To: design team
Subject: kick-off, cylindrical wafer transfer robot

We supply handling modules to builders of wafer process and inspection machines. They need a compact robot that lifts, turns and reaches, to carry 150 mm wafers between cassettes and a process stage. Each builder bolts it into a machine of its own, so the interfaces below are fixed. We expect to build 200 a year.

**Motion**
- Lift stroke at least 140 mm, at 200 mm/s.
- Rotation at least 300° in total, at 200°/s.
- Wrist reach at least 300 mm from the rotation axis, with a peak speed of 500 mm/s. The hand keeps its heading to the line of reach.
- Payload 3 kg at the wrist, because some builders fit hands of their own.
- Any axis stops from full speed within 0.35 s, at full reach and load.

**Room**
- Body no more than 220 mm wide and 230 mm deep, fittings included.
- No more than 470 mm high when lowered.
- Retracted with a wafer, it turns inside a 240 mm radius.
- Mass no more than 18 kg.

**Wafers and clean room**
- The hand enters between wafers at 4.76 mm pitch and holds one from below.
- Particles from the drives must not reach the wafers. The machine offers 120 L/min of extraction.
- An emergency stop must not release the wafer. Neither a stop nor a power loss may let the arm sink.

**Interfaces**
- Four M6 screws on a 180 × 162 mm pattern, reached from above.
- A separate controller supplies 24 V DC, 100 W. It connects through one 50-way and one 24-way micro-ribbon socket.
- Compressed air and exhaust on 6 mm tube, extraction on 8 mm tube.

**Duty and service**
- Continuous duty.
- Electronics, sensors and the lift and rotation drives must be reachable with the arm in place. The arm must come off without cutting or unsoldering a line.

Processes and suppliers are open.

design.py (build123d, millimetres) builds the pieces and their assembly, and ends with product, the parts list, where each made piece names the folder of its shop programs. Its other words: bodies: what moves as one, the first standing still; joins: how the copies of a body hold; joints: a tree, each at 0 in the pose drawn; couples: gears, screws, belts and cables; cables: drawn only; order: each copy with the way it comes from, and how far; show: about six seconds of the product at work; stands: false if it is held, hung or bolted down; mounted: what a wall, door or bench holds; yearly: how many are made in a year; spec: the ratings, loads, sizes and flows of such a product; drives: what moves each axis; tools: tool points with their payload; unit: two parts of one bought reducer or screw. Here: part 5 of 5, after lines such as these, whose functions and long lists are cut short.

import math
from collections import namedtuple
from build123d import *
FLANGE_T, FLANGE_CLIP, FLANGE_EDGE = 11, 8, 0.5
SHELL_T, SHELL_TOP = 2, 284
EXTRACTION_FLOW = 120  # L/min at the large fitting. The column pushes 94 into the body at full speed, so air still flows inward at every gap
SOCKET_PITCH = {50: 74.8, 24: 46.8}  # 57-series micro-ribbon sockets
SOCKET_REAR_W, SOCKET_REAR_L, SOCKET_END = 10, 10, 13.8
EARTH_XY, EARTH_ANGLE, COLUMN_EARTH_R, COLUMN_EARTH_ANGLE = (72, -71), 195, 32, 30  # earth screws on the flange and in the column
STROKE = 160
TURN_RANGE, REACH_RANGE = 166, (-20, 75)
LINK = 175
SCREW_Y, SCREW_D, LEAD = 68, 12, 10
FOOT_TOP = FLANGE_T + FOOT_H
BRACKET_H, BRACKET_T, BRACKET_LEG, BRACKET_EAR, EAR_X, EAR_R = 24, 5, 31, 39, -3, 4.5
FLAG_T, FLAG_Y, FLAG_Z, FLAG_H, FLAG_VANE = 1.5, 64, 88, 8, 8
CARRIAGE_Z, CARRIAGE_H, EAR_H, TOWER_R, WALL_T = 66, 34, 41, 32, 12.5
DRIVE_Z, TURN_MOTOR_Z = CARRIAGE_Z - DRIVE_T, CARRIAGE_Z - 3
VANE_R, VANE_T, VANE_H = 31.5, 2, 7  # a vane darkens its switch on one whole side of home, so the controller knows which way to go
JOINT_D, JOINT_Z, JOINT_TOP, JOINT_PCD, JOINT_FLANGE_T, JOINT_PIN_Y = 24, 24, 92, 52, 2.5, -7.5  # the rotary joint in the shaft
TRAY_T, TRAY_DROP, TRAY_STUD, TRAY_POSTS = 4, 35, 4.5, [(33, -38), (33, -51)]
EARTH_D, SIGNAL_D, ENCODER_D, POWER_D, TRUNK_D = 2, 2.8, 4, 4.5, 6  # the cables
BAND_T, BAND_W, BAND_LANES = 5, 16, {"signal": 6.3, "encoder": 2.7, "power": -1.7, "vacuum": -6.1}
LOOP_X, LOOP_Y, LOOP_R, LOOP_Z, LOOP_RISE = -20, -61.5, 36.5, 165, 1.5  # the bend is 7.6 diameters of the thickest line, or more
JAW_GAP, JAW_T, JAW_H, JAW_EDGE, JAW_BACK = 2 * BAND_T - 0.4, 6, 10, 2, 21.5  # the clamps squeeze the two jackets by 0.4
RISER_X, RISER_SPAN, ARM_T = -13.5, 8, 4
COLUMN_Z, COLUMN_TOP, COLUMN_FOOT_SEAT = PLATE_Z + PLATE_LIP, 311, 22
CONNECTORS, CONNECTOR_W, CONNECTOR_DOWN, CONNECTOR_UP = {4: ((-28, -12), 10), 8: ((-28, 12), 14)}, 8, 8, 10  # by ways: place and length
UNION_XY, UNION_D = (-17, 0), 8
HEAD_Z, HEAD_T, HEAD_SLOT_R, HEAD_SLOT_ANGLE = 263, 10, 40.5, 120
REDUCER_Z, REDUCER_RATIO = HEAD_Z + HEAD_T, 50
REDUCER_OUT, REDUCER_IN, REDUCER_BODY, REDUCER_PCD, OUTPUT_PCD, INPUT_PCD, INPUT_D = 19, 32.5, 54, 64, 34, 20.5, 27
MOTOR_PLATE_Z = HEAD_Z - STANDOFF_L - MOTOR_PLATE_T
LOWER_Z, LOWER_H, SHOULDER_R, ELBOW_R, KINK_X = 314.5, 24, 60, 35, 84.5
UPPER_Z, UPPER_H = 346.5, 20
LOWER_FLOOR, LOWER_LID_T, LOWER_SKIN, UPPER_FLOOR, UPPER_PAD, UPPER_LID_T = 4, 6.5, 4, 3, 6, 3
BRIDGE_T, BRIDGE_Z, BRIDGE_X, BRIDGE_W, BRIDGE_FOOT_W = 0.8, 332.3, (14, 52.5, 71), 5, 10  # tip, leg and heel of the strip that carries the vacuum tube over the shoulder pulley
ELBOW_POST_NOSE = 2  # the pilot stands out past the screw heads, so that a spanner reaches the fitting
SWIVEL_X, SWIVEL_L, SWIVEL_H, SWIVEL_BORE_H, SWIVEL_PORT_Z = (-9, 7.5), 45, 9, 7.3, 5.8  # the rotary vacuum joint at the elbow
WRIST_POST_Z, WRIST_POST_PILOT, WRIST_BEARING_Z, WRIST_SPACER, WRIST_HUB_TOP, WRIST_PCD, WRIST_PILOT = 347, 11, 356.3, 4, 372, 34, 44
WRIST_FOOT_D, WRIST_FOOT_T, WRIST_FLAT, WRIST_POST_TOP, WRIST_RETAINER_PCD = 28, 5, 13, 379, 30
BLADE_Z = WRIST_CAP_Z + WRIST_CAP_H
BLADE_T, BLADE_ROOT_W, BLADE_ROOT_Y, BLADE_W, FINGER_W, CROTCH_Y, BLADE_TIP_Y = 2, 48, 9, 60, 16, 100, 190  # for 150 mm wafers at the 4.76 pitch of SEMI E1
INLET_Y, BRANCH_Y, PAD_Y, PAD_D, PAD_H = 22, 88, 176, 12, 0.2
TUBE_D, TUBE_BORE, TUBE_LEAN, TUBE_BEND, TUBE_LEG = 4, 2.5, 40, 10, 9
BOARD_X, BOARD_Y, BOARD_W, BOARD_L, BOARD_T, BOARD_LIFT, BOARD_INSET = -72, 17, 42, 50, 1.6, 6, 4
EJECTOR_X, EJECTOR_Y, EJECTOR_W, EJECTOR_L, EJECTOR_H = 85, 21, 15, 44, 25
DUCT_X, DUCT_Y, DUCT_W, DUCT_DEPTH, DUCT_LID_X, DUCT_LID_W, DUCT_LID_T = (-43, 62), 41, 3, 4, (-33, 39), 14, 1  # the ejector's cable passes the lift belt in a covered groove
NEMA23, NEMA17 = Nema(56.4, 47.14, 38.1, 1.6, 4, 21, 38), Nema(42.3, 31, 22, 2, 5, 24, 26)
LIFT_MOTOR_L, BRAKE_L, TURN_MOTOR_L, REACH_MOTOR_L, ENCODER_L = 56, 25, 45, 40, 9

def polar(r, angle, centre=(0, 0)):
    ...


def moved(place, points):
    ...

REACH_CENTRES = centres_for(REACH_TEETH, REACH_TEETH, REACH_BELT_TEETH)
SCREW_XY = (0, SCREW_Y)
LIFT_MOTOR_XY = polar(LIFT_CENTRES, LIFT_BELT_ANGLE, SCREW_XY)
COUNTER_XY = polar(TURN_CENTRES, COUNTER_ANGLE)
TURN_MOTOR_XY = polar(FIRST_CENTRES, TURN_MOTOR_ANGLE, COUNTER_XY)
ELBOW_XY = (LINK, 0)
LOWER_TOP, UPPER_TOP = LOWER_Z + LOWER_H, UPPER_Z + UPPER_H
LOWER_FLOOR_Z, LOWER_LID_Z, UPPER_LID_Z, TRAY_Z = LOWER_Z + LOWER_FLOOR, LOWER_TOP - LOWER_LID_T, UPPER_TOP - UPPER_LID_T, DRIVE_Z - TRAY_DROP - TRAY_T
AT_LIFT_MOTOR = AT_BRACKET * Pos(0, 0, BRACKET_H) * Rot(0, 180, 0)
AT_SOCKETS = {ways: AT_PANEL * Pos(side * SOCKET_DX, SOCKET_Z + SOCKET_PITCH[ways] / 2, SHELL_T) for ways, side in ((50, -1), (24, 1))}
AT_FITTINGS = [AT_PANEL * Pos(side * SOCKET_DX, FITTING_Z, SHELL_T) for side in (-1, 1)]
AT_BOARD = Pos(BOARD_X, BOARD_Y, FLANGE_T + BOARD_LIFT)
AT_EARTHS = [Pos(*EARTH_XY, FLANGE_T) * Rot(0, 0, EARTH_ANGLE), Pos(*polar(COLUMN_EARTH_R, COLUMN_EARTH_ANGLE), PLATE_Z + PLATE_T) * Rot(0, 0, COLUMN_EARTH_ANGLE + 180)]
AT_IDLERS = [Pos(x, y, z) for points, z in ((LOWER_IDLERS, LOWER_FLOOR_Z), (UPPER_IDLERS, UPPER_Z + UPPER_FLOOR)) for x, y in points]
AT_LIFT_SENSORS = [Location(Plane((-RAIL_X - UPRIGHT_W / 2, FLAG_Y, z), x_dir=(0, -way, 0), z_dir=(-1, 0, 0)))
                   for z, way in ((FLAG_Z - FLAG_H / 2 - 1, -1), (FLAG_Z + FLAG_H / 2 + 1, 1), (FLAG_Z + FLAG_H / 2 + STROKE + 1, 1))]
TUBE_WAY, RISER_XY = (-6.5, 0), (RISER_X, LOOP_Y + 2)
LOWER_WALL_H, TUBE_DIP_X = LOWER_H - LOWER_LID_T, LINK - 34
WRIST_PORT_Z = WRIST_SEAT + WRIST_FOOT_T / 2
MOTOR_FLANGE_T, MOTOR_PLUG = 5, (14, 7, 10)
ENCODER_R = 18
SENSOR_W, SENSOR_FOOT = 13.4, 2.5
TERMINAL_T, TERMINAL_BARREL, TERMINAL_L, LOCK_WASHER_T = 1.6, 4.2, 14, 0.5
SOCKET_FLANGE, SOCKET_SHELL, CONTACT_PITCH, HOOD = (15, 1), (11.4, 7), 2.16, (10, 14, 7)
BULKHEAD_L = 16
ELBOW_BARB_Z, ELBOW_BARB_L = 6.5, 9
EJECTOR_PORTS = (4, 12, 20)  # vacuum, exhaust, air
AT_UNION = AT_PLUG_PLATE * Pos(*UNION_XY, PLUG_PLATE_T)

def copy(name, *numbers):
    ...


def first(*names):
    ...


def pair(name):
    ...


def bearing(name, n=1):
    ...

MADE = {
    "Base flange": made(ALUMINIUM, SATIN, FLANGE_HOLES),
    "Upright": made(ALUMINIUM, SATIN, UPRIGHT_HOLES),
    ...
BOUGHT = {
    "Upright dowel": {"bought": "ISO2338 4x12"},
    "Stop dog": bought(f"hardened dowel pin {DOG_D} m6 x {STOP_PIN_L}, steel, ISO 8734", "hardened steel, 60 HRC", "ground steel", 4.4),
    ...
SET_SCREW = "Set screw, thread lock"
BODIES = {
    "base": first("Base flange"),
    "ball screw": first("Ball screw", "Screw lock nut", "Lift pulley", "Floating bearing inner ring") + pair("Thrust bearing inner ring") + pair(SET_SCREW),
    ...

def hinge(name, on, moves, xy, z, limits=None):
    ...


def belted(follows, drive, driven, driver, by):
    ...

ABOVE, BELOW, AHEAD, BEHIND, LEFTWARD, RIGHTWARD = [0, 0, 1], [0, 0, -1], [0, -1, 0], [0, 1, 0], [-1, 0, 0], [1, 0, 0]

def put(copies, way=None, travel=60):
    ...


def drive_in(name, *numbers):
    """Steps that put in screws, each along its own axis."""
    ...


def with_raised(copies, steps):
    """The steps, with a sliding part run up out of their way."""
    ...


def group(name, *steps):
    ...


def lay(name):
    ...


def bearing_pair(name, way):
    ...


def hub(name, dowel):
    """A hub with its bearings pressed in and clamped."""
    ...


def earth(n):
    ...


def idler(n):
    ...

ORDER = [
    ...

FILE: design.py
    group("carriage", put(first("Carriage")), put(first("Stop pin"), ABOVE), put(first("Stop sleeve"), ABOVE), put(first("Drive plate"), BELOW), *drive_in("Drive plate screw"),
          put(first("Riser bush"), BELOW), put(copy("Cable clamp", 2), ABOVE), *drive_in("Moving clamp screw"), *bearing_pair("Rotation", ABOVE), put(first("Bearing cap"), ABOVE), *drive_in("Bearing cap screw")),
    group("cable tray", put(first("Cable tray")), put(first("Round cable bush"), ABOVE)),
    # The uprights stand on a surface plate while the blocks are screwed to the carriage, which so sets the rails parallel. The right upright then floats to its place on flange and top plate
    group("tower", put(pair("Upright")), put(pair("Upright dowel"), BELOW), put(copy("Upright dowel", 3, 4), ABOVE),
          put(first("Rail", "Rail block"), AHEAD), put(copy("Rail", 2) + copy("Rail block", 2), AHEAD),
          *drive_in("Rail screw", 3, 4, 5, 6, 9, 10, 11, 12), *with_raised(pair("Rail block"), drive_in("Rail screw", 1, 2, 7, 8)),
          put(["@carriage"], AHEAD), *drive_in("Block screw"), put(first("Rotation shaft"), ABOVE, 250), put(first("Column dowel"), ABOVE), put(copy("Home and limit sensor", 4), ABOVE, 200), *drive_in("Rotation sensor screw"),
          put(copy("Clamp bar", 2), ABOVE), *drive_in("Clamp bar screw", 3, 4), put(["@countershaft"], ABOVE, 280), *drive_in("Housing screw"),
          put(first("Countershaft pulley"), BELOW), put(["@rotation motor"], ABOVE, 250), lay("Rotation motor belt"), *drive_in("Rotation motor screw"),
          put(first("Rotation pulley"), BELOW), *drive_in("Rotation pulley screw, thread lock"), lay("Rotation belt"), put(first("Pinion flange"), BELOW), *drive_in("Countershaft screw, thread lock", 2),
          put(first("Rotary joint rotor", "Rotary joint stator"), BELOW, 110), *drive_in("Rotary joint screw"), put(pair("Tray standoff"), BELOW), put(["@cable tray"], BELOW), *drive_in("Tray screw"),
          put(copy("Home and limit sensor", 1, 2, 3), LEFTWARD), *drive_in("Lift sensor screw"), put(first("Lift flag"), LEFTWARD), *drive_in("Flag screw")),
    group("foot", put(first("Screw foot")), put(pair("Stop buffer"), ABOVE)),
    group("lift screw", put(first("Ball screw", "Ball nut")), put(first("Nut seat"), BELOW, 100), *drive_in("Ball nut screw"), put(first("Foot cap"), BELOW),
          put(bearing("Thrust", 2), BELOW), put(bearing("Thrust"), BELOW), put(first("Screw lock nut"), BELOW), put(["@foot"], BELOW),
          *drive_in("Foot cap screw"), put(first("Lift pulley"), BELOW), *drive_in(SET_SCREW, 1, 2)),
    group("lift motor", put(first("Lift motor stator", "Lift motor rotor", "Lift brake", "Lift encoder")), put(copy("Lift pulley", 2), BELOW), *drive_in(SET_SCREW, 3, 4)),
    group("rotating plate", put(first("Rotating plate")), put(first("Rotation dog"), BELOW), put(first("Dog washer"), ABOVE), put(first("Dog disc springs"), ABOVE),
          put(first("Dog nut, thread lock"), ABOVE), *earth(2), put(pair("Plug standoff"), ABOVE)),
    group("plug plate", put(first("Plug plate")), put(first("Tube union"), ABOVE), put(first("Tube union nut"), BELOW),
          put(first("Reach motor socket", "Reach motor plug"), ABOVE), put(first("Reach signal socket", "Reach signal plug"), ABOVE)),
    group("cable arm", put(first("Cable arm")), put(first("Cable clamp"), ABOVE), *drive_in("Fixed clamp screw")),
    group("rear shell", put(first("Rear shell")), put(first("Seam strip"), RIGHTWARD, 20), put(copy("Seam strip", 2), LEFTWARD, 20)),
    group("wrist cap", put(first("Wrist cap")), put(first("Seal bush"), BELOW)),
    group("reach motor", put(first("Reach motor stator", "Reach motor rotor", "Reach encoder")), put(first("Reach motor plate"), ABOVE), *drive_in("Reach motor screw"), put(copy("Round cable bush", 2), ABOVE),
          put(first("Reach motor pulley"), ABOVE), *drive_in(SET_SCREW, 7, 8)),
    group("shoulder hub", put(first("Shoulder hub")), put(first("Tube liner"), BELOW, 40), put(first("Stop dog"), ABOVE), put(first("Reach vane"), ABOVE), *drive_in("Vane screw"), put(copy("Arm dowel", 2), ABOVE)),
    group("collar", put(first("Column collar")), put(first("Arm dowel"), ABOVE), put(copy("Column dowel", 2), BEHIND), put(copy("Stop pin", 2, 3), BELOW), put(copy("Stop sleeve", 2, 3), BELOW),
          put(copy("Home and limit sensor", 5), BELOW), *drive_in("Reach sensor screw")),
    *[idler(n) for n in range(1, 5)],
    hub("Elbow", 5),
    hub("Wrist", 6),
    group("lower link", put(first("Lower link")), put(copy("Arm dowel", 3, 4), ABOVE), put(first("Elbow post"), ABOVE), *drive_in("Elbow post screw"), put(first("Elbow fitting"), BELOW),
          put(["@idler 1"], ABOVE), put(["@idler 2"], ABOVE), *drive_in("Lower idler screw"), put(["@elbow hub"], ABOVE), put(first("Elbow lock nut"), ABOVE),
          put(first("Elbow cover"), BELOW), *drive_in("Elbow cover screw"), put(first("Tube bridge"), ABOVE), *drive_in("Bridge screw, thread lock")),
    # Column and lower link are built on the bench. The link rests on the collar, open, while its belt is laid; the dowels of hub and pulley then stand on their lines at the home position
    group("column", put(first("Column head")), put(first("Oblong cable bush"), BELOW), put(first("Reducer housing", "Reducer output", "Reducer input shaft"), ABOVE), *drive_in("Reducer screw"),
          put(first("Reducer pulley"), BELOW), *drive_in("Reducer pulley screw, thread lock"), put(copy("Motor standoff", 1, 2, 3), BELOW), put(["@reach motor"], BELOW), lay("Reach belt"),
          *drive_in("Motor plate screw"), put(["@shoulder hub"], ABOVE, 100), *drive_in("Shoulder hub screw"), put(first("Column tube"), BELOW, 180), *drive_in("Column screw", *range(6, 12)),
          put(["@collar"], ABOVE), *drive_in("Collar screw"), put(first("Shoulder pulley"), ABOVE), *drive_in("Shoulder pulley screw"),
          put(["@lower link"], ABOVE), put(first("Lower arm belt"), ABOVE), put(first("Lower lid"), ABOVE), *drive_in("Lower link screw"), *drive_in("Lower lid screw"),
          put(first("Access plug"), AHEAD), put(copy("Access plug", 2, 3), ABOVE)),
    group("socket plate", put(first("Socket plate")), put(first("Socket backing"), BEHIND), put(first("Signal socket shell", "Signal socket insert", "Signal socket contacts"), AHEAD),
          put(first("Motor socket shell", "Motor socket insert", "Motor socket contacts"), AHEAD), *drive_in("Socket screw"),
          *[put(copy("Bulkhead fitting", n) + copy("Bulkhead collar", n), AHEAD) for n in (1, 2)], put(pair("Bulkhead nut"), BEHIND)),
    group("front shell", put(first("Front shell")), put(copy("Clinch nut", 1, 2, 3, 4), BEHIND, 20), put(first("Port plate"), AHEAD), *drive_in("Port plate screw"),
          put(first("Extraction fitting", "Extraction collar"), AHEAD)),
    group("top plate", put(first("Top plate")), put(bearing("Floating"), BELOW), put(copy("Stop buffer", 3, 4), BELOW), put(copy("Shell lug", 3, 4), BELOW), *drive_in("Lug screw", 5, 6, 7, 8),
          put(first("Cable guard"), BELOW), *drive_in("Guard screw")),
    group("wrist post", put(first("Wrist post")), put(first("Hose nipple"), RIGHTWARD)),
    group("upper link", put(first("Upper link")), put(["@wrist post"], ABOVE), *drive_in("Wrist post screw"), put(["@idler 3"], ABOVE), put(["@idler 4"], ABOVE), *drive_in("Upper idler screw"),
          put(["@wrist hub"], ABOVE), put(first("Wrist lock nut"), ABOVE), put(first("Rotary joint O-ring"), ABOVE)),
    group("swivel", put(first("Elbow swivel")), put(copy("Seal bush", 2), BELOW), put(copy("Hose nipple", 2), LEFTWARD)),
    group("blade", put(first("Blade")), put(first("Blade lid"), BELOW)),
    put(first("Base flange")), put(copy("Board standoff", 1, 2, 3, 4), ABOVE), put(first("Junction board"), ABOVE), *drive_in("Board screw"), *earth(1),
    put(pair("Shell lug"), ABOVE), *drive_in("Lug screw", 1, 2, 3, 4), put(first("Vacuum ejector"), ABOVE), *drive_in("Ejector screw"), put(first("Duct lid"), ABOVE), *drive_in("Duct screw"),
    put(["@tower"], ABOVE), *drive_in("Upright screw"), put(["@lift screw"], BEHIND), *drive_in("Foot screw"), *drive_in("Nut seat screw"),
    put(first("Motor bracket"), ABOVE, 280), put(["@lift motor"], ABOVE, 280), *drive_in("Lift motor screw"), lay("Lift belt"), *drive_in("Bracket screw"),
    put(["@rotating plate"], ABOVE, 200), *drive_in("Rotating plate screw"), put(["@plug plate"], ABOVE, 150), *drive_in("Plug plate screw"),
    put(first("Socket post"), AHEAD), *drive_in("Post screw"), put(["@socket plate"], AHEAD), *drive_in("Socket plate screw"),
    put(["@cable arm"], ABOVE, 200), *drive_in("Cable arm screw"), put(first("Clamp bar"), ABOVE, 200), *drive_in("Clamp bar screw", 1, 2),
    put(["@top plate"], ABOVE, 150), *drive_in("Top plate screw"),
    # The column halts 110 above its seat, 60 over the plug plate, while its two plugs and its tube go in; the service loops then fold up inside it
    put(["@column"], ABOVE, 200), *drive_in("Column screw", *range(1, 6)),
    put(first("Elbow ring"), ABOVE), put(["@upper link"], ABOVE), *drive_in("Upper link screw"), put(first("Elbow pulley"), ABOVE), put(first("Upper arm belt"), ABOVE),
    put(first("Belt flange"), ABOVE), *drive_in("Elbow pulley screw"), put(copy("Rotary joint O-ring", 2), ABOVE), put(first("Upper lid"), ABOVE), *drive_in("Upper lid screw"), put(copy("Access plug", 4, 5), ABOVE),
    put(["@swivel"], ABOVE), *drive_in("Swivel screw"), put(first("Elbow cap"), ABOVE), *drive_in("Elbow cap screw"),
    put(first("Wrist ring"), ABOVE), put(["@wrist cap"], ABOVE), *drive_in("Wrist cap screw"), put(first("Blade fitting"), ABOVE), put(pair("Blade dowel"), ABOVE),
    put(["@blade"], ABOVE), put(first("Blade O-ring"), ABOVE), put(first("Blade clamp"), ABOVE), *drive_in("Blade screw"), put(copy("Blade fitting", 2), ABOVE), put(first("Blade tube"), ABOVE),
    put(["@rear shell"], BEHIND, 130), put(["@front shell"], AHEAD, 110), *drive_in("Shell screw"), *drive_in("Side screw"),
]

# ================================================================ Harness
# Plugs on the junction board, from the board's middle
PLUGS = {"motor trunk": (0, -13.5), "lift motor": (-10, -6.6), "rotation motor": (12.5, -6.6), "lift encoder": (-13.2, 0.2), "rotation home": (-1.2, 0.2), "reach motor": (11.25, 0.2),
         "rotation encoder": (-11, 6.4), "reach signals": (9, 6.4), "signal trunk": (-7, 12), "vacuum": (12.5, 12), "lift low": (-9, 18.5), "lift home": (0, 18.5), "lift high": (9, 18.5)}
PLUG_TOP, ON_TRAY_Z, BEND = FLANGE_T + BOARD_LIFT + BOARD_T + 6, TRAY_Z + TRAY_T + 3.3, 3.03  # BEND: radius, in diameters
Lead = namedtuple("Lead", "d finish")
TRUNK, POWER, ENCODER, SIGNAL, AIR = Lead(TRUNK_D, "grey rubber"), Lead(POWER_D, "black rubber"), Lead(ENCODER_D, "grey rubber"), Lead(SIGNAL_D, "black rubber"), Lead(TUBE_D, "#dcdcc8 plastic")
EARTH = Lead(EARTH_D, "#5a9a2a plastic")


def on(body, *points):
    return [(body, Vector(*p), 0) for p in points]


def cable(lead, *legs):
    """A cable from corner to corner; each corner is rounded to its own radius, or to the least that the cable bears."""
    way = [corner for leg in legs for corner in leg]
    runs = [(b[1] - a[1]).normalized() for a, b in zip(way, way[1:])]
    through = [(*way[0][:2], runs[0])]
    for (body, point, radius), came, went in zip(way[1:], runs, runs[1:]):
        short = (radius or BEND * lead.d) * math.tan(math.radians(came.get_angle(went)) / 2)
        through += [(body, point - came * short, came), (body, point + went * short, went)]
    through.append((*way[-1][:2], runs[-1]))
    through = through[:1] + [b for a, b in zip(through, through[1:]) if (b[1] - a[1]).length > 0.5]
    return {**lead._asdict(), "through": [[body, [round(v, 2) for v in point], [round(v, 4) for v in heading]] for body, point, heading in through]}


def from_plug(name, along, low, xy, high):
    """Up from a plug on the board, and across to where the cable climbs."""
    x, y = moved(AT_BOARD, [(PLUGS[name][0] + along, PLUGS[name][1])])[0]
    return on("base", (x, y, PLUG_TOP), (x, y, low), (*xy, high))


INNER, OUTER, TRUNK_X = -1, 1, -91


def in_band(band, lane):
    """Where a line of a flat cable passes the clamp on the carriage."""
    return LOOP_X + LOOP_R + band * BAND_T / 2, LOOP_Y + BAND_LANES[lane]


def rolling_loop(band, lane, start):
    """Up through the fixed clamp, over, and down to the clamp on the carriage."""
    x, y = in_band(band, lane)
    radius, centre = x - LOOP_X, LOOP_Z + LOOP_RISE * (band == OUTER)
    return [*on("base", (LOOP_X - radius, y, start)), *[("base", Vector(LOOP_X + side * radius, y, centre + radius), radius) for side in (-1, 1)],
            *on("carriage", (x, y, CARRIAGE_Z + JAW_H))]


def to_carriage(plug, along, band, lane, climb, corner):
    """From the board, over the lift motor, and through the loop."""
    level = {INNER: 130.5, OUTER: 136}[band]
    return from_plug(plug, along, 39, climb, 57) + on("base", (*climb, level), (corner, in_band(band, lane)[1], level)) + rolling_loop(band, lane, level)


def to_riser(lane, high):
    """Out of the inner flat cable, and back up through the drive plate; the turn lies in its own lane, ahead of the belt."""
    x, y = in_band(INNER, lane)
    radius = (x - RISER_X) / 2
    return [("carriage", Vector(at, y, DRIVE_Z - 1 - radius), radius) for at in (x, RISER_X)] + on("carriage", (RISER_X, y, high))


def to_joint(lane, high, foot, angle):
    """Out of the outer flat cable, and over the tray to the rotary joint's head."""
    return on("carriage", (*in_band(OUTER, lane), high), (*foot, ON_TRAY_Z), *[(*polar(JOINT_D / 2 + r, angle), ON_TRAY_Z) for r in (9, 0)])


def from_joint(start, socket, end, below=14, rise=0):
    """From the rotary joint, up the shaft's bore, and into the plug plate from below."""
    return on("column", (*start, JOINT_TOP), (*start, end - below - rise), (*socket, end - below), (*socket, end))


def service_loop(plug, crown, down, bight, up):
    """Up from the plug plate, over, down and up again: with it the column can be lifted 110."""
    return on("column", (*plug, AT_UNION.position.Z + CONNECTOR_UP), (*plug, crown), (*down, crown), (*down, bight), (*up, bight))


def to_terminal(n, body, *start):
    """Along the axis of an earth terminal's barrel, and into it."""
    return on(body, *[tuple((AT_EARTHS[n] * Pos(TERMINAL_L + out, 0, LOCK_WASHER_T + TERMINAL_BARREL / 2)).position) for out in (*start, 0)])


def to_lift_motor(plug, along, low, out, height):
    """From the board to brake or encoder, past the motor's own plug."""
    corner, end = (tuple((AT_LIFT_MOTOR * Pos(0, -r, -LIFT_MOTOR_L - height)).position) for r in (out, ENCODER_R + 5))
    return from_plug(plug, along, low, corner[:2], low + 19) + on("base", corner, end)


def from_socket(ways, z):
    x, y, at = (AT_SOCKETS[ways] * Pos(0, (SOCKET_PITCH[ways] - SOCKET_END - HOOD[1]) / 2, -SHELL_T - SOCKET_REAR_L - HOOD[2] / 2)).position
    return on("base", (x - HOOD[0] / 2, y, at), (-2, y, at), (-30, y, z), (-72, y - 1, z), (TRUNK_X, -46, z))


def to_lift_sensor(n, plug, x, y):
    z = AT_LIFT_SENSORS[n].position.Z
    return from_plug(plug, 0, 36 + 3 * n, (x, 57), 42 + 3 * n) + on("base", (x, y, 42 + 3 * n), (x, y, z), (x, FLAG_Y + SENSOR_W / 2, z))


def from_bulkhead(n, out, corner, z):
    x, y, at = (AT_FITTINGS[n] * Pos(0, 0, -BULKHEAD_L)).position
    return on("base", (x, y, at), (x, y + out, at), (EJECTOR_X, corner, z), (EJECTOR_X, EJECTOR_Y - EJECTOR_L / 2, z))


VACUUM_Z, EXHAUST_Z, SUPPLY_Z = (FLANGE_T + z for z in EJECTOR_PORTS)
OVER_PULLEY_Z, ON_FLOOR_Z, UNDER_POST_Z = BRIDGE_Z + BRIDGE_T + TUBE_D / 2, LOWER_FLOOR_Z + 2.5, LOWER_Z - ELBOW_POST_NOSE - ELBOW_BARB_Z
SWIVEL_Z, UNDER_BELT_Z, NIPPLE_Z, NIPPLE_L = UPPER_TOP + SWIVEL_PORT_Z, UPPER_Z + UPPER_PAD + 1.6, WRIST_POST_Z + WRIST_PORT_Z, 7
SWIVEL_NIPPLE_X, SENSOR_WAY, COLUMN_EARTH_XY = LINK + SWIVEL_X[0] - NIPPLE_L, polar(HEAD_SLOT_R + 1, HEAD_SLOT_ANGLE), polar(8, COLUMN_EARTH_ANGLE)
EARTH_FOOT, IN_DUCT_Z, UNDER_PLUGS_Z = to_terminal(0, "base", 7), FLANGE_T - DUCT_DEPTH + 1.6, AT_UNION.position.Z - CONNECTOR_DOWN
MOTOR_PIN, ENCODER_PIN, SENSOR_PIN = CONNECTORS[4][0], *[(CONNECTORS[8][0][0], CONNECTORS[8][0][1] + along) for along in (-2.5, 3.5)]
TURN_PLUG_XY, REACH_PLUG_XY = (TURN_MOTOR_XY[0] - (NEMA23.side + MOTOR_PLUG[1]) / 2, TURN_MOTOR_XY[1]), (REACH_CENTRES, -(NEMA17.side + MOTOR_PLUG[1]) / 2)
TURN_ENCODER_Z = TURN_MOTOR_Z + TURN_MOTOR_L + 4
SOCKET_EARTH = (AT_SOCKETS[24] * Pos(HOOD[0] / 2, (SOCKET_PITCH[24] - SOCKET_END - HOOD[1]) / 2, -SHELL_T - SOCKET_REAR_L - 1.5)).position

# Rails. Drivers, supply and stop relay are in the separate controller.
# - Motor rail, 24 V 4 A, fused in the controller, through the stop relay: three chopper drivers (lift 2.8 A, rotation 2 A, reach 1.5 A a phase; a third of that at rest) and the brake output (0.25 A).
#   Phases and brake come in at the 24-way socket, on 0.34 mm2 cores, and leave the board by one cable for each motor and one for the brake.
#   The stop button ramps all axes down (0.3 s at the most), and the relay then cuts the rail: stop category 1. A suppressor on the board lets the brake's current die at once, and the brake closes.
#   Without power the relay shorts the phases of rotation and reach, which brakes them.
# - Sensor rail, 24 V 0.2 A, fused on the board and not cut by a stop: five slotted switches and the vacuum switch on controller inputs, the valve on an output.
# - Encoder rail, 5 V 0.15 A: three encoders on the controller's counters. Both of these rails come in at the 50-way socket.
#   An axis homes toward the edge of its vane, and takes its zero from the encoder's next index pulse.
# - Earth: from the motor socket to the flange, and by the board and the rotary joint to the column. Masked seats and conductive grease carry it on to the blade, whose coat is dissipative.
# The rotary joint carries the reach's motor, encoder and sensor, the earth and the vacuum from the carriage to the column.
# Over the lift the lines are the cores of two flat clean-room cables with a silicone jacket, 5 thick, which cannot lean sideways; both ends are screwed tight in clamps.
# The column parts from the rotating plate at two connectors and a tube union; a service loop lies behind each.
# The last six lines are tubes: air to the ejector, its exhaust, and vacuum from there to the wrist, from one rotary joint to the next.
# The vacuum tube lies loose in its grommet and in the liner, and takes the 48 degrees that the reach turns to each side of mid-travel over 280 mm.
CABLES = [
    cable(TRUNK, from_socket(24, 98), on("base", (TRUNK_X, -2, 98)), from_plug("motor trunk", -10, 40, (TRUNK_X, -2), 58)[::-1]),
    cable(TRUNK, from_socket(50, 105), on("base", (TRUNK_X, 29.5, 105)), from_plug("signal trunk", 0, 38, (TRUNK_X, 29.5), 62)[::-1]),
    cable(EARTH, on("base", tuple(SOCKET_EARTH), (EARTH_FOOT[0][1].X, SOCKET_EARTH.Y, SOCKET_EARTH.Z)), EARTH_FOOT),
    cable(POWER, from_plug("lift motor", -2, 56, (-79, -20), 69), on("base", (-79, -20, FLANGE_T + BRACKET_H + LIFT_MOTOR_L - MOTOR_PLUG[2]))),
    cable(SIGNAL, to_lift_motor("lift motor", 5, 57, 40, BRAKE_L / 2)),
    cable(ENCODER, to_lift_motor("lift encoder", 0, 66, 44, BRAKE_L + ENCODER_L / 2)),
    cable(SIGNAL, to_lift_sensor(0, "lift low", -69, 79.5)),
    cable(SIGNAL, to_lift_sensor(1, "lift home", -66, 79.5)),
    cable(SIGNAL, to_lift_sensor(2, "lift high", -63.2, 82)),
    cable(SIGNAL, from_plug("vacuum", 0, 34, (DUCT_X[0], DUCT_Y), 34),
          on("base", (DUCT_X[0], DUCT_Y, IN_DUCT_Z), (DUCT_X[1] - 14, DUCT_Y, IN_DUCT_Z), (DUCT_X[1], DUCT_Y, 15), (EJECTOR_X - EJECTOR_W / 2, DUCT_Y, 15))),
    cable(POWER, to_carriage("rotation motor", 0, INNER, "power", (-76, -5), -94), to_riser("power", 84),
          on("carriage", (*TURN_PLUG_XY, 84), (*TURN_PLUG_XY, TURN_MOTOR_Z + TURN_MOTOR_L - MOTOR_PLUG[2]))),
    cable(ENCODER, to_carriage("rotation encoder", 0, INNER, "encoder", (-70, 16), -81), to_riser("encoder", 70),
          on("carriage", (RISER_X, -56, 90), (4, -52, 96), (12, -51, TURN_ENCODER_Z), (TURN_MOTOR_XY[0] - ENCODER_R - 5, -45.5, TURN_ENCODER_Z))),
    cable(SIGNAL, to_carriage("rotation home", 0, INNER, "signal", (-61, 3), -78), to_riser("signal", 75),
          on("carriage", (-16, -36, 78), (-37, -14, 85), (-36, 8, 103), (-27, 24, 103.5), (-18, VANE_R, 107.5), (-10, VANE_R, 107.5))),
    cable(POWER, to_carriage("reach motor", 0, OUTER, "power", (-66, 10), -96), to_joint("power", 52, (17, -56), 282)),
    cable(ENCODER, to_carriage("reach signals", -3, OUTER, "encoder", (-59, 13), -89.5), to_joint("encoder", 53, (22, -53), 308)),
    cable(SIGNAL, to_carriage("reach signals", 5, OUTER, "signal", (-55, 15), -81), to_joint("signal", 57, (26, -50), 335)),
    cable(POWER, from_joint((1, -7), MOTOR_PIN, UNDER_PLUGS_Z)),
    cable(ENCODER, from_joint((-3, 5.5), ENCODER_PIN, UNDER_PLUGS_Z)),
    cable(SIGNAL, from_joint((1.5, 9), SENSOR_PIN, UNDER_PLUGS_Z)),
    cable(POWER, service_loop(MOTOR_PIN, 201, (-8, -33), 146, REACH_PLUG_XY), on("column", (*REACH_PLUG_XY, MOTOR_PLATE_Z - REACH_MOTOR_L))),
    cable(ENCODER, service_loop(ENCODER_PIN, 201, (-6, 28), 144, (REACH_CENTRES, 20.5)), on("column", (REACH_CENTRES, 20.5, MOTOR_PLATE_Z - REACH_MOTOR_L - ENCODER_L))),
    cable(SIGNAL, service_loop(SENSOR_PIN, 189, (-10.5, 18), 141, SENSOR_WAY), on("column", (*SENSOR_WAY, COLUMN_TOP - 1.5), (-10, VANE_R, COLUMN_TOP - 1.5))),
    cable(EARTH, on("column", (*COLUMN_EARTH_XY, JOINT_TOP)), to_terminal(1, "column", COLUMN_EARTH_R - TERMINAL_L - 8)),
    cable(AIR, from_bulkhead(0, 13, -57, SUPPLY_Z)),
    cable(AIR, from_bulkhead(1, 12.5, -63, EXHAUST_Z)),
    cable(AIR, on("base", (EJECTOR_X, EJECTOR_Y - EJECTOR_L / 2, VACUUM_Z), (EJECTOR_X, -60, VACUUM_Z), (30, -68, VACUUM_Z), (8, -68, VACUUM_Z), (-14, -82, VACUUM_Z), (-14, -82, 120), (-38, -79, 132)),
          rolling_loop(OUTER, "vacuum", 134), to_joint("vacuum", 46, (8, -57), 255)),
    cable(AIR, from_joint((-5, -1), UNION_XY, AT_UNION.position.Z - CONNECTOR_UP, 7.5, 8)),
    cable(AIR, service_loop(UNION_XY, 201, (-9, -24.5), 148, TUBE_WAY), on("column", (*TUBE_WAY, 213), (0, 0, 220)),
          on("lower link", (0, 0, OVER_PULLEY_Z), (60, 0, OVER_PULLEY_Z), (71, 0, ON_FLOOR_Z + 2), (100, 0, ON_FLOOR_Z), (TUBE_DIP_X - 3.3, 0, ON_FLOOR_Z),
             (TUBE_DIP_X + 3.3, 0, UNDER_POST_Z), (LINK - ELBOW_BARB_L, 0, UNDER_POST_Z))),
    cable(AIR, on("upper link", (SWIVEL_NIPPLE_X, 0, SWIVEL_Z), (SWIVEL_NIPPLE_X - 9.6, 0, SWIVEL_Z), (SWIVEL_NIPPLE_X - 14.6, 0, UNDER_BELT_Z), (70, 0, UNDER_BELT_Z), (40, 0, NIPPLE_Z), (WRIST_FLAT + NIPPLE_L, 0, NIPPLE_Z))),
]

product = {
    "name": "Three-axis cylindrical wafer transfer robot",
    "yearly": 200,
    "pieces": {**{name: {"folder": name.lower().replace(" ", "_"), **piece} for name, piece in MADE.items()}, **BOUGHT},
    "bodies": BODIES,
    "joins": [
        *[[f"Upright dowel-{n}", f"Upright-{2 - n % 2}", "press"] for n in range(1, 5)],
        *[[f"Arm dowel-{n}", f"{seat}-1", "press"] for n, seat in enumerate(("Column collar", "Shoulder hub", "Lower link", "Lower link", "Elbow hub", "Wrist hub"), 1)],
        *[[dowel, "Wrist cap-1", "press"] for dowel in pair("Blade dowel")],
        *[[nut, "Front shell-1", "press"] for nut in copy("Clinch nut", 1, 2, 3, 4)],
        *[[f"Access plug-{n}", f"{seat}-1", "press"] for n, seat in enumerate(("Lower link", "Lower lid", "Lower lid", "Upper lid", "Upper lid"), 1)],
        *[[f"Idler bearing inner ring-{n}", f"Idler pin-{(n + 1) // 2}", "press"] for n in range(1, 9)],
        *[[ring, f"{seat}-1", "press"] for name, seat in (("Rotation", "Carriage"), ("Elbow", "Elbow hub"), ("Wrist", "Wrist hub")) for ring in pair(f"{name} bearing outer ring")],
        *[[ring, "Countershaft-1", "press"] for ring in pair("Countershaft bearing inner ring")],
        ["Floating bearing outer ring-1", "Top plate-1", "press"],
        *[[f"{socket} socket insert-1", f"{socket} socket {part}-1", how] for socket in ("Signal", "Motor") for part, how in (("shell", "crimp"), ("contacts", "press"))],  # as sold
        *[[collar, fitting, "press"] for collar, fitting in zip(pair("Bulkhead collar") + first("Extraction collar"), pair("Bulkhead fitting") + first("Extraction fitting"))],  # captive, and free to be pushed in
        *[[bush, f"{plate}-1", "press"] for bush, plate in zip(first("Riser bush", "Oblong cable bush") + pair("Round cable bush"), ("Drive plate", "Column head", "Cable tray", "Reach motor plate"))],
        ["Rotary joint stator-1", "Round cable bush-1", "press"],
        *[join for n, seat in enumerate(("Carriage", "Column collar", "Column collar"), 1) for join in ([f"Stop pin-{n}", f"{seat}-1", "press"], [f"Stop sleeve-{n}", f"Stop pin-{n}", "press"])],
        ["Stop dog-1", "Shoulder hub-1", "press"], ["Column dowel-1", "Rotation shaft-1", "press"], ["Column dowel-2", "Column collar-1", "press"],
        ["Seal bush-1", "Wrist cap-1", "press"], ["Seal bush-2", "Elbow swivel-1", "press"],
        *[[f"Reach {use} socket-1", "Plug plate-1", "snap"] for use in ("motor", "signal")],
        *[[strip, "Rear shell-1", "glue"] for strip in pair("Seam strip")],
        ["Tube liner-1", "Shoulder hub-1", "glue"], ["Blade lid-1", "Blade-1", "glue"],
        *[["Blade tube-1", fitting, "press"] for fitting in pair("Blade fitting")],  # pushed in and gripped by the fitting's collet
    ],
    "joints": [
        {"name": "lift", "type": "slide", "on": "base", "moves": "carriage", "at": [0, 0, CARRIAGE_Z], "axis": [0, 0, 1], "range": [0, STROKE]},
        hinge("ball screw", "base", "ball screw", SCREW_XY, FOOT_TOP),
        hinge("lift rotor", "base", "lift rotor", LIFT_MOTOR_XY, FLANGE_T + BRACKET_H),
        hinge("rotation", "carriage", "column", (0, 0), CARRIAGE_Z + CARRIAGE_H / 2, (-TURN_RANGE, TURN_RANGE)),
        hinge("countershaft", "carriage", "countershaft", COUNTER_XY, CARRIAGE_Z),
        hinge("rotation rotor", "carriage", "rotation rotor", TURN_MOTOR_XY, TURN_MOTOR_Z),
        hinge("reach", "column", "lower link", (0, 0), REDUCER_Z + REDUCER_OUT, REACH_RANGE),
        hinge("reducer input", "column", "reducer input", (0, 0), REDUCER_Z),
        hinge("reach rotor", "column", "reach rotor", (REACH_CENTRES, 0), MOTOR_PLATE_Z),
        hinge("elbow", "lower link", "upper link", ELBOW_XY, LOWER_TOP, [-2 * v for v in REACH_RANGE[::-1]]),
        hinge("wrist", "upper link", "hand", (0, 0), UPPER_TOP, REACH_RANGE),
        *[hinge(f"idler {n}", "lower link" if n < 3 else "upper link", f"idler {n}", tuple(pin.position)[:2], pin.position.Z) for n, pin in enumerate(AT_IDLERS, 1)],
    ],
    "couples": [
        {"follows": "ball screw", "drive": "lift", "ratio": -360 / LEAD, "between": first("Ball screw", "Ball nut"), "unit": True},
        belted("lift rotor", "ball screw", "Lift pulley-2", "Lift pulley-1", "Lift belt"),
        belted("countershaft", "rotation", "Countershaft pulley-1", "Rotation pulley-1", "Rotation belt"),
        belted("rotation rotor", "countershaft", "Rotation motor pulley-1", "Countershaft pulley-1", "Rotation motor belt"),
        {"follows": "reducer input", "drive": "reach", "ratio": -REDUCER_RATIO, "between": first("Reducer input shaft", "Reducer output"), "unit": True},
        belted("reach rotor", "reducer input", "Reach motor pulley-1", "Reducer pulley-1", "Reach belt"),
        {**belted("elbow", "reach", "Elbow hub-1", "Shoulder pulley-1", "Lower arm belt"), "ratio": -2},  # the driving pulley stands still and the belt rides round it
        {**belted("wrist", "elbow", "Wrist hub-1", "Elbow pulley-1", "Upper arm belt"), "ratio": -0.5},  # likewise: its driving pulley is fast to the lower link
        *[{**belted(f"idler {n}", joint, f"Idler bearing outer ring-{2 * n}", f"{joint.title()} hub-1", by), "crossed": True}  # they run on the belt's back
          for joint, by, idlers in (("elbow", "Lower arm belt", (1, 2)), ("wrist", "Upper arm belt", (3, 4))) for n in idlers],
    ],
    "drives": [
        {"joint": "lift", "by": first("Lift motor stator", "Lift motor rotor"), "rated": 200, "peak": 300, "speed": 200, "brake": True},
        {"joint": "rotation", "by": first("Rotation motor stator", "Rotation motor rotor"), "rated": 5.4, "peak": 8, "speed": 200},  # half of the motor's torque, less 5% in the belts; a stop in 0.3 s at full reach and load takes 5.2
        {"joint": "reach", "by": first("Reach motor stator", "Reach motor rotor"), "rated": 4, "peak": 5, "speed": 90},
    ],
    "tools": [{"on": "Wrist cap-1", "at": [0, 0, BLADE_Z], "payload_kg": 3}],
    "cables": CABLES,
    "order": ORDER,
    "show": [
        {"move": {"rotation": -90, "lift": 20}, "seconds": 1},
        {"move": {"reach": 70}, "seconds": 1},
        {"move": {"lift": 35}, "seconds": 0.4},
        {"move": {"reach": 0}, "seconds": 1},
        {"move": {"rotation": 120, "lift": 150}, "seconds": 1.4},
        {"move": {"reach": 70}, "seconds": 1},
        {"move": {"lift": 135}, "seconds": 0.4},
        {"move": {"reach": 0}, "seconds": 1},
    ],
    "stands": False,
    "mounted": first("Base flange"),
    "spec": {
        "grams": 15000,
        "volts": 24,
        "watts": 100,
        "extraction_l_per_min": EXTRACTION_FLOW,
        "flows": [  # tubes join these to each other and to the ejector
            {"of": "vacuum", "bar": 0.8, "in": [0, BRANCH_Y, BLADE_Z + BLADE_T - 0.2], "out": [WRIST_FLAT + NIPPLE_L - 1, 0, NIPPLE_Z], "bore": 1.2},
            {"of": "vacuum", "bar": 0.8, "in": [SWIVEL_NIPPLE_X + 1, 0, SWIVEL_Z], "out": [LINK - ELBOW_BARB_L + 1, 0, UNDER_POST_Z], "bore": 1.2},
        ],
    },
}
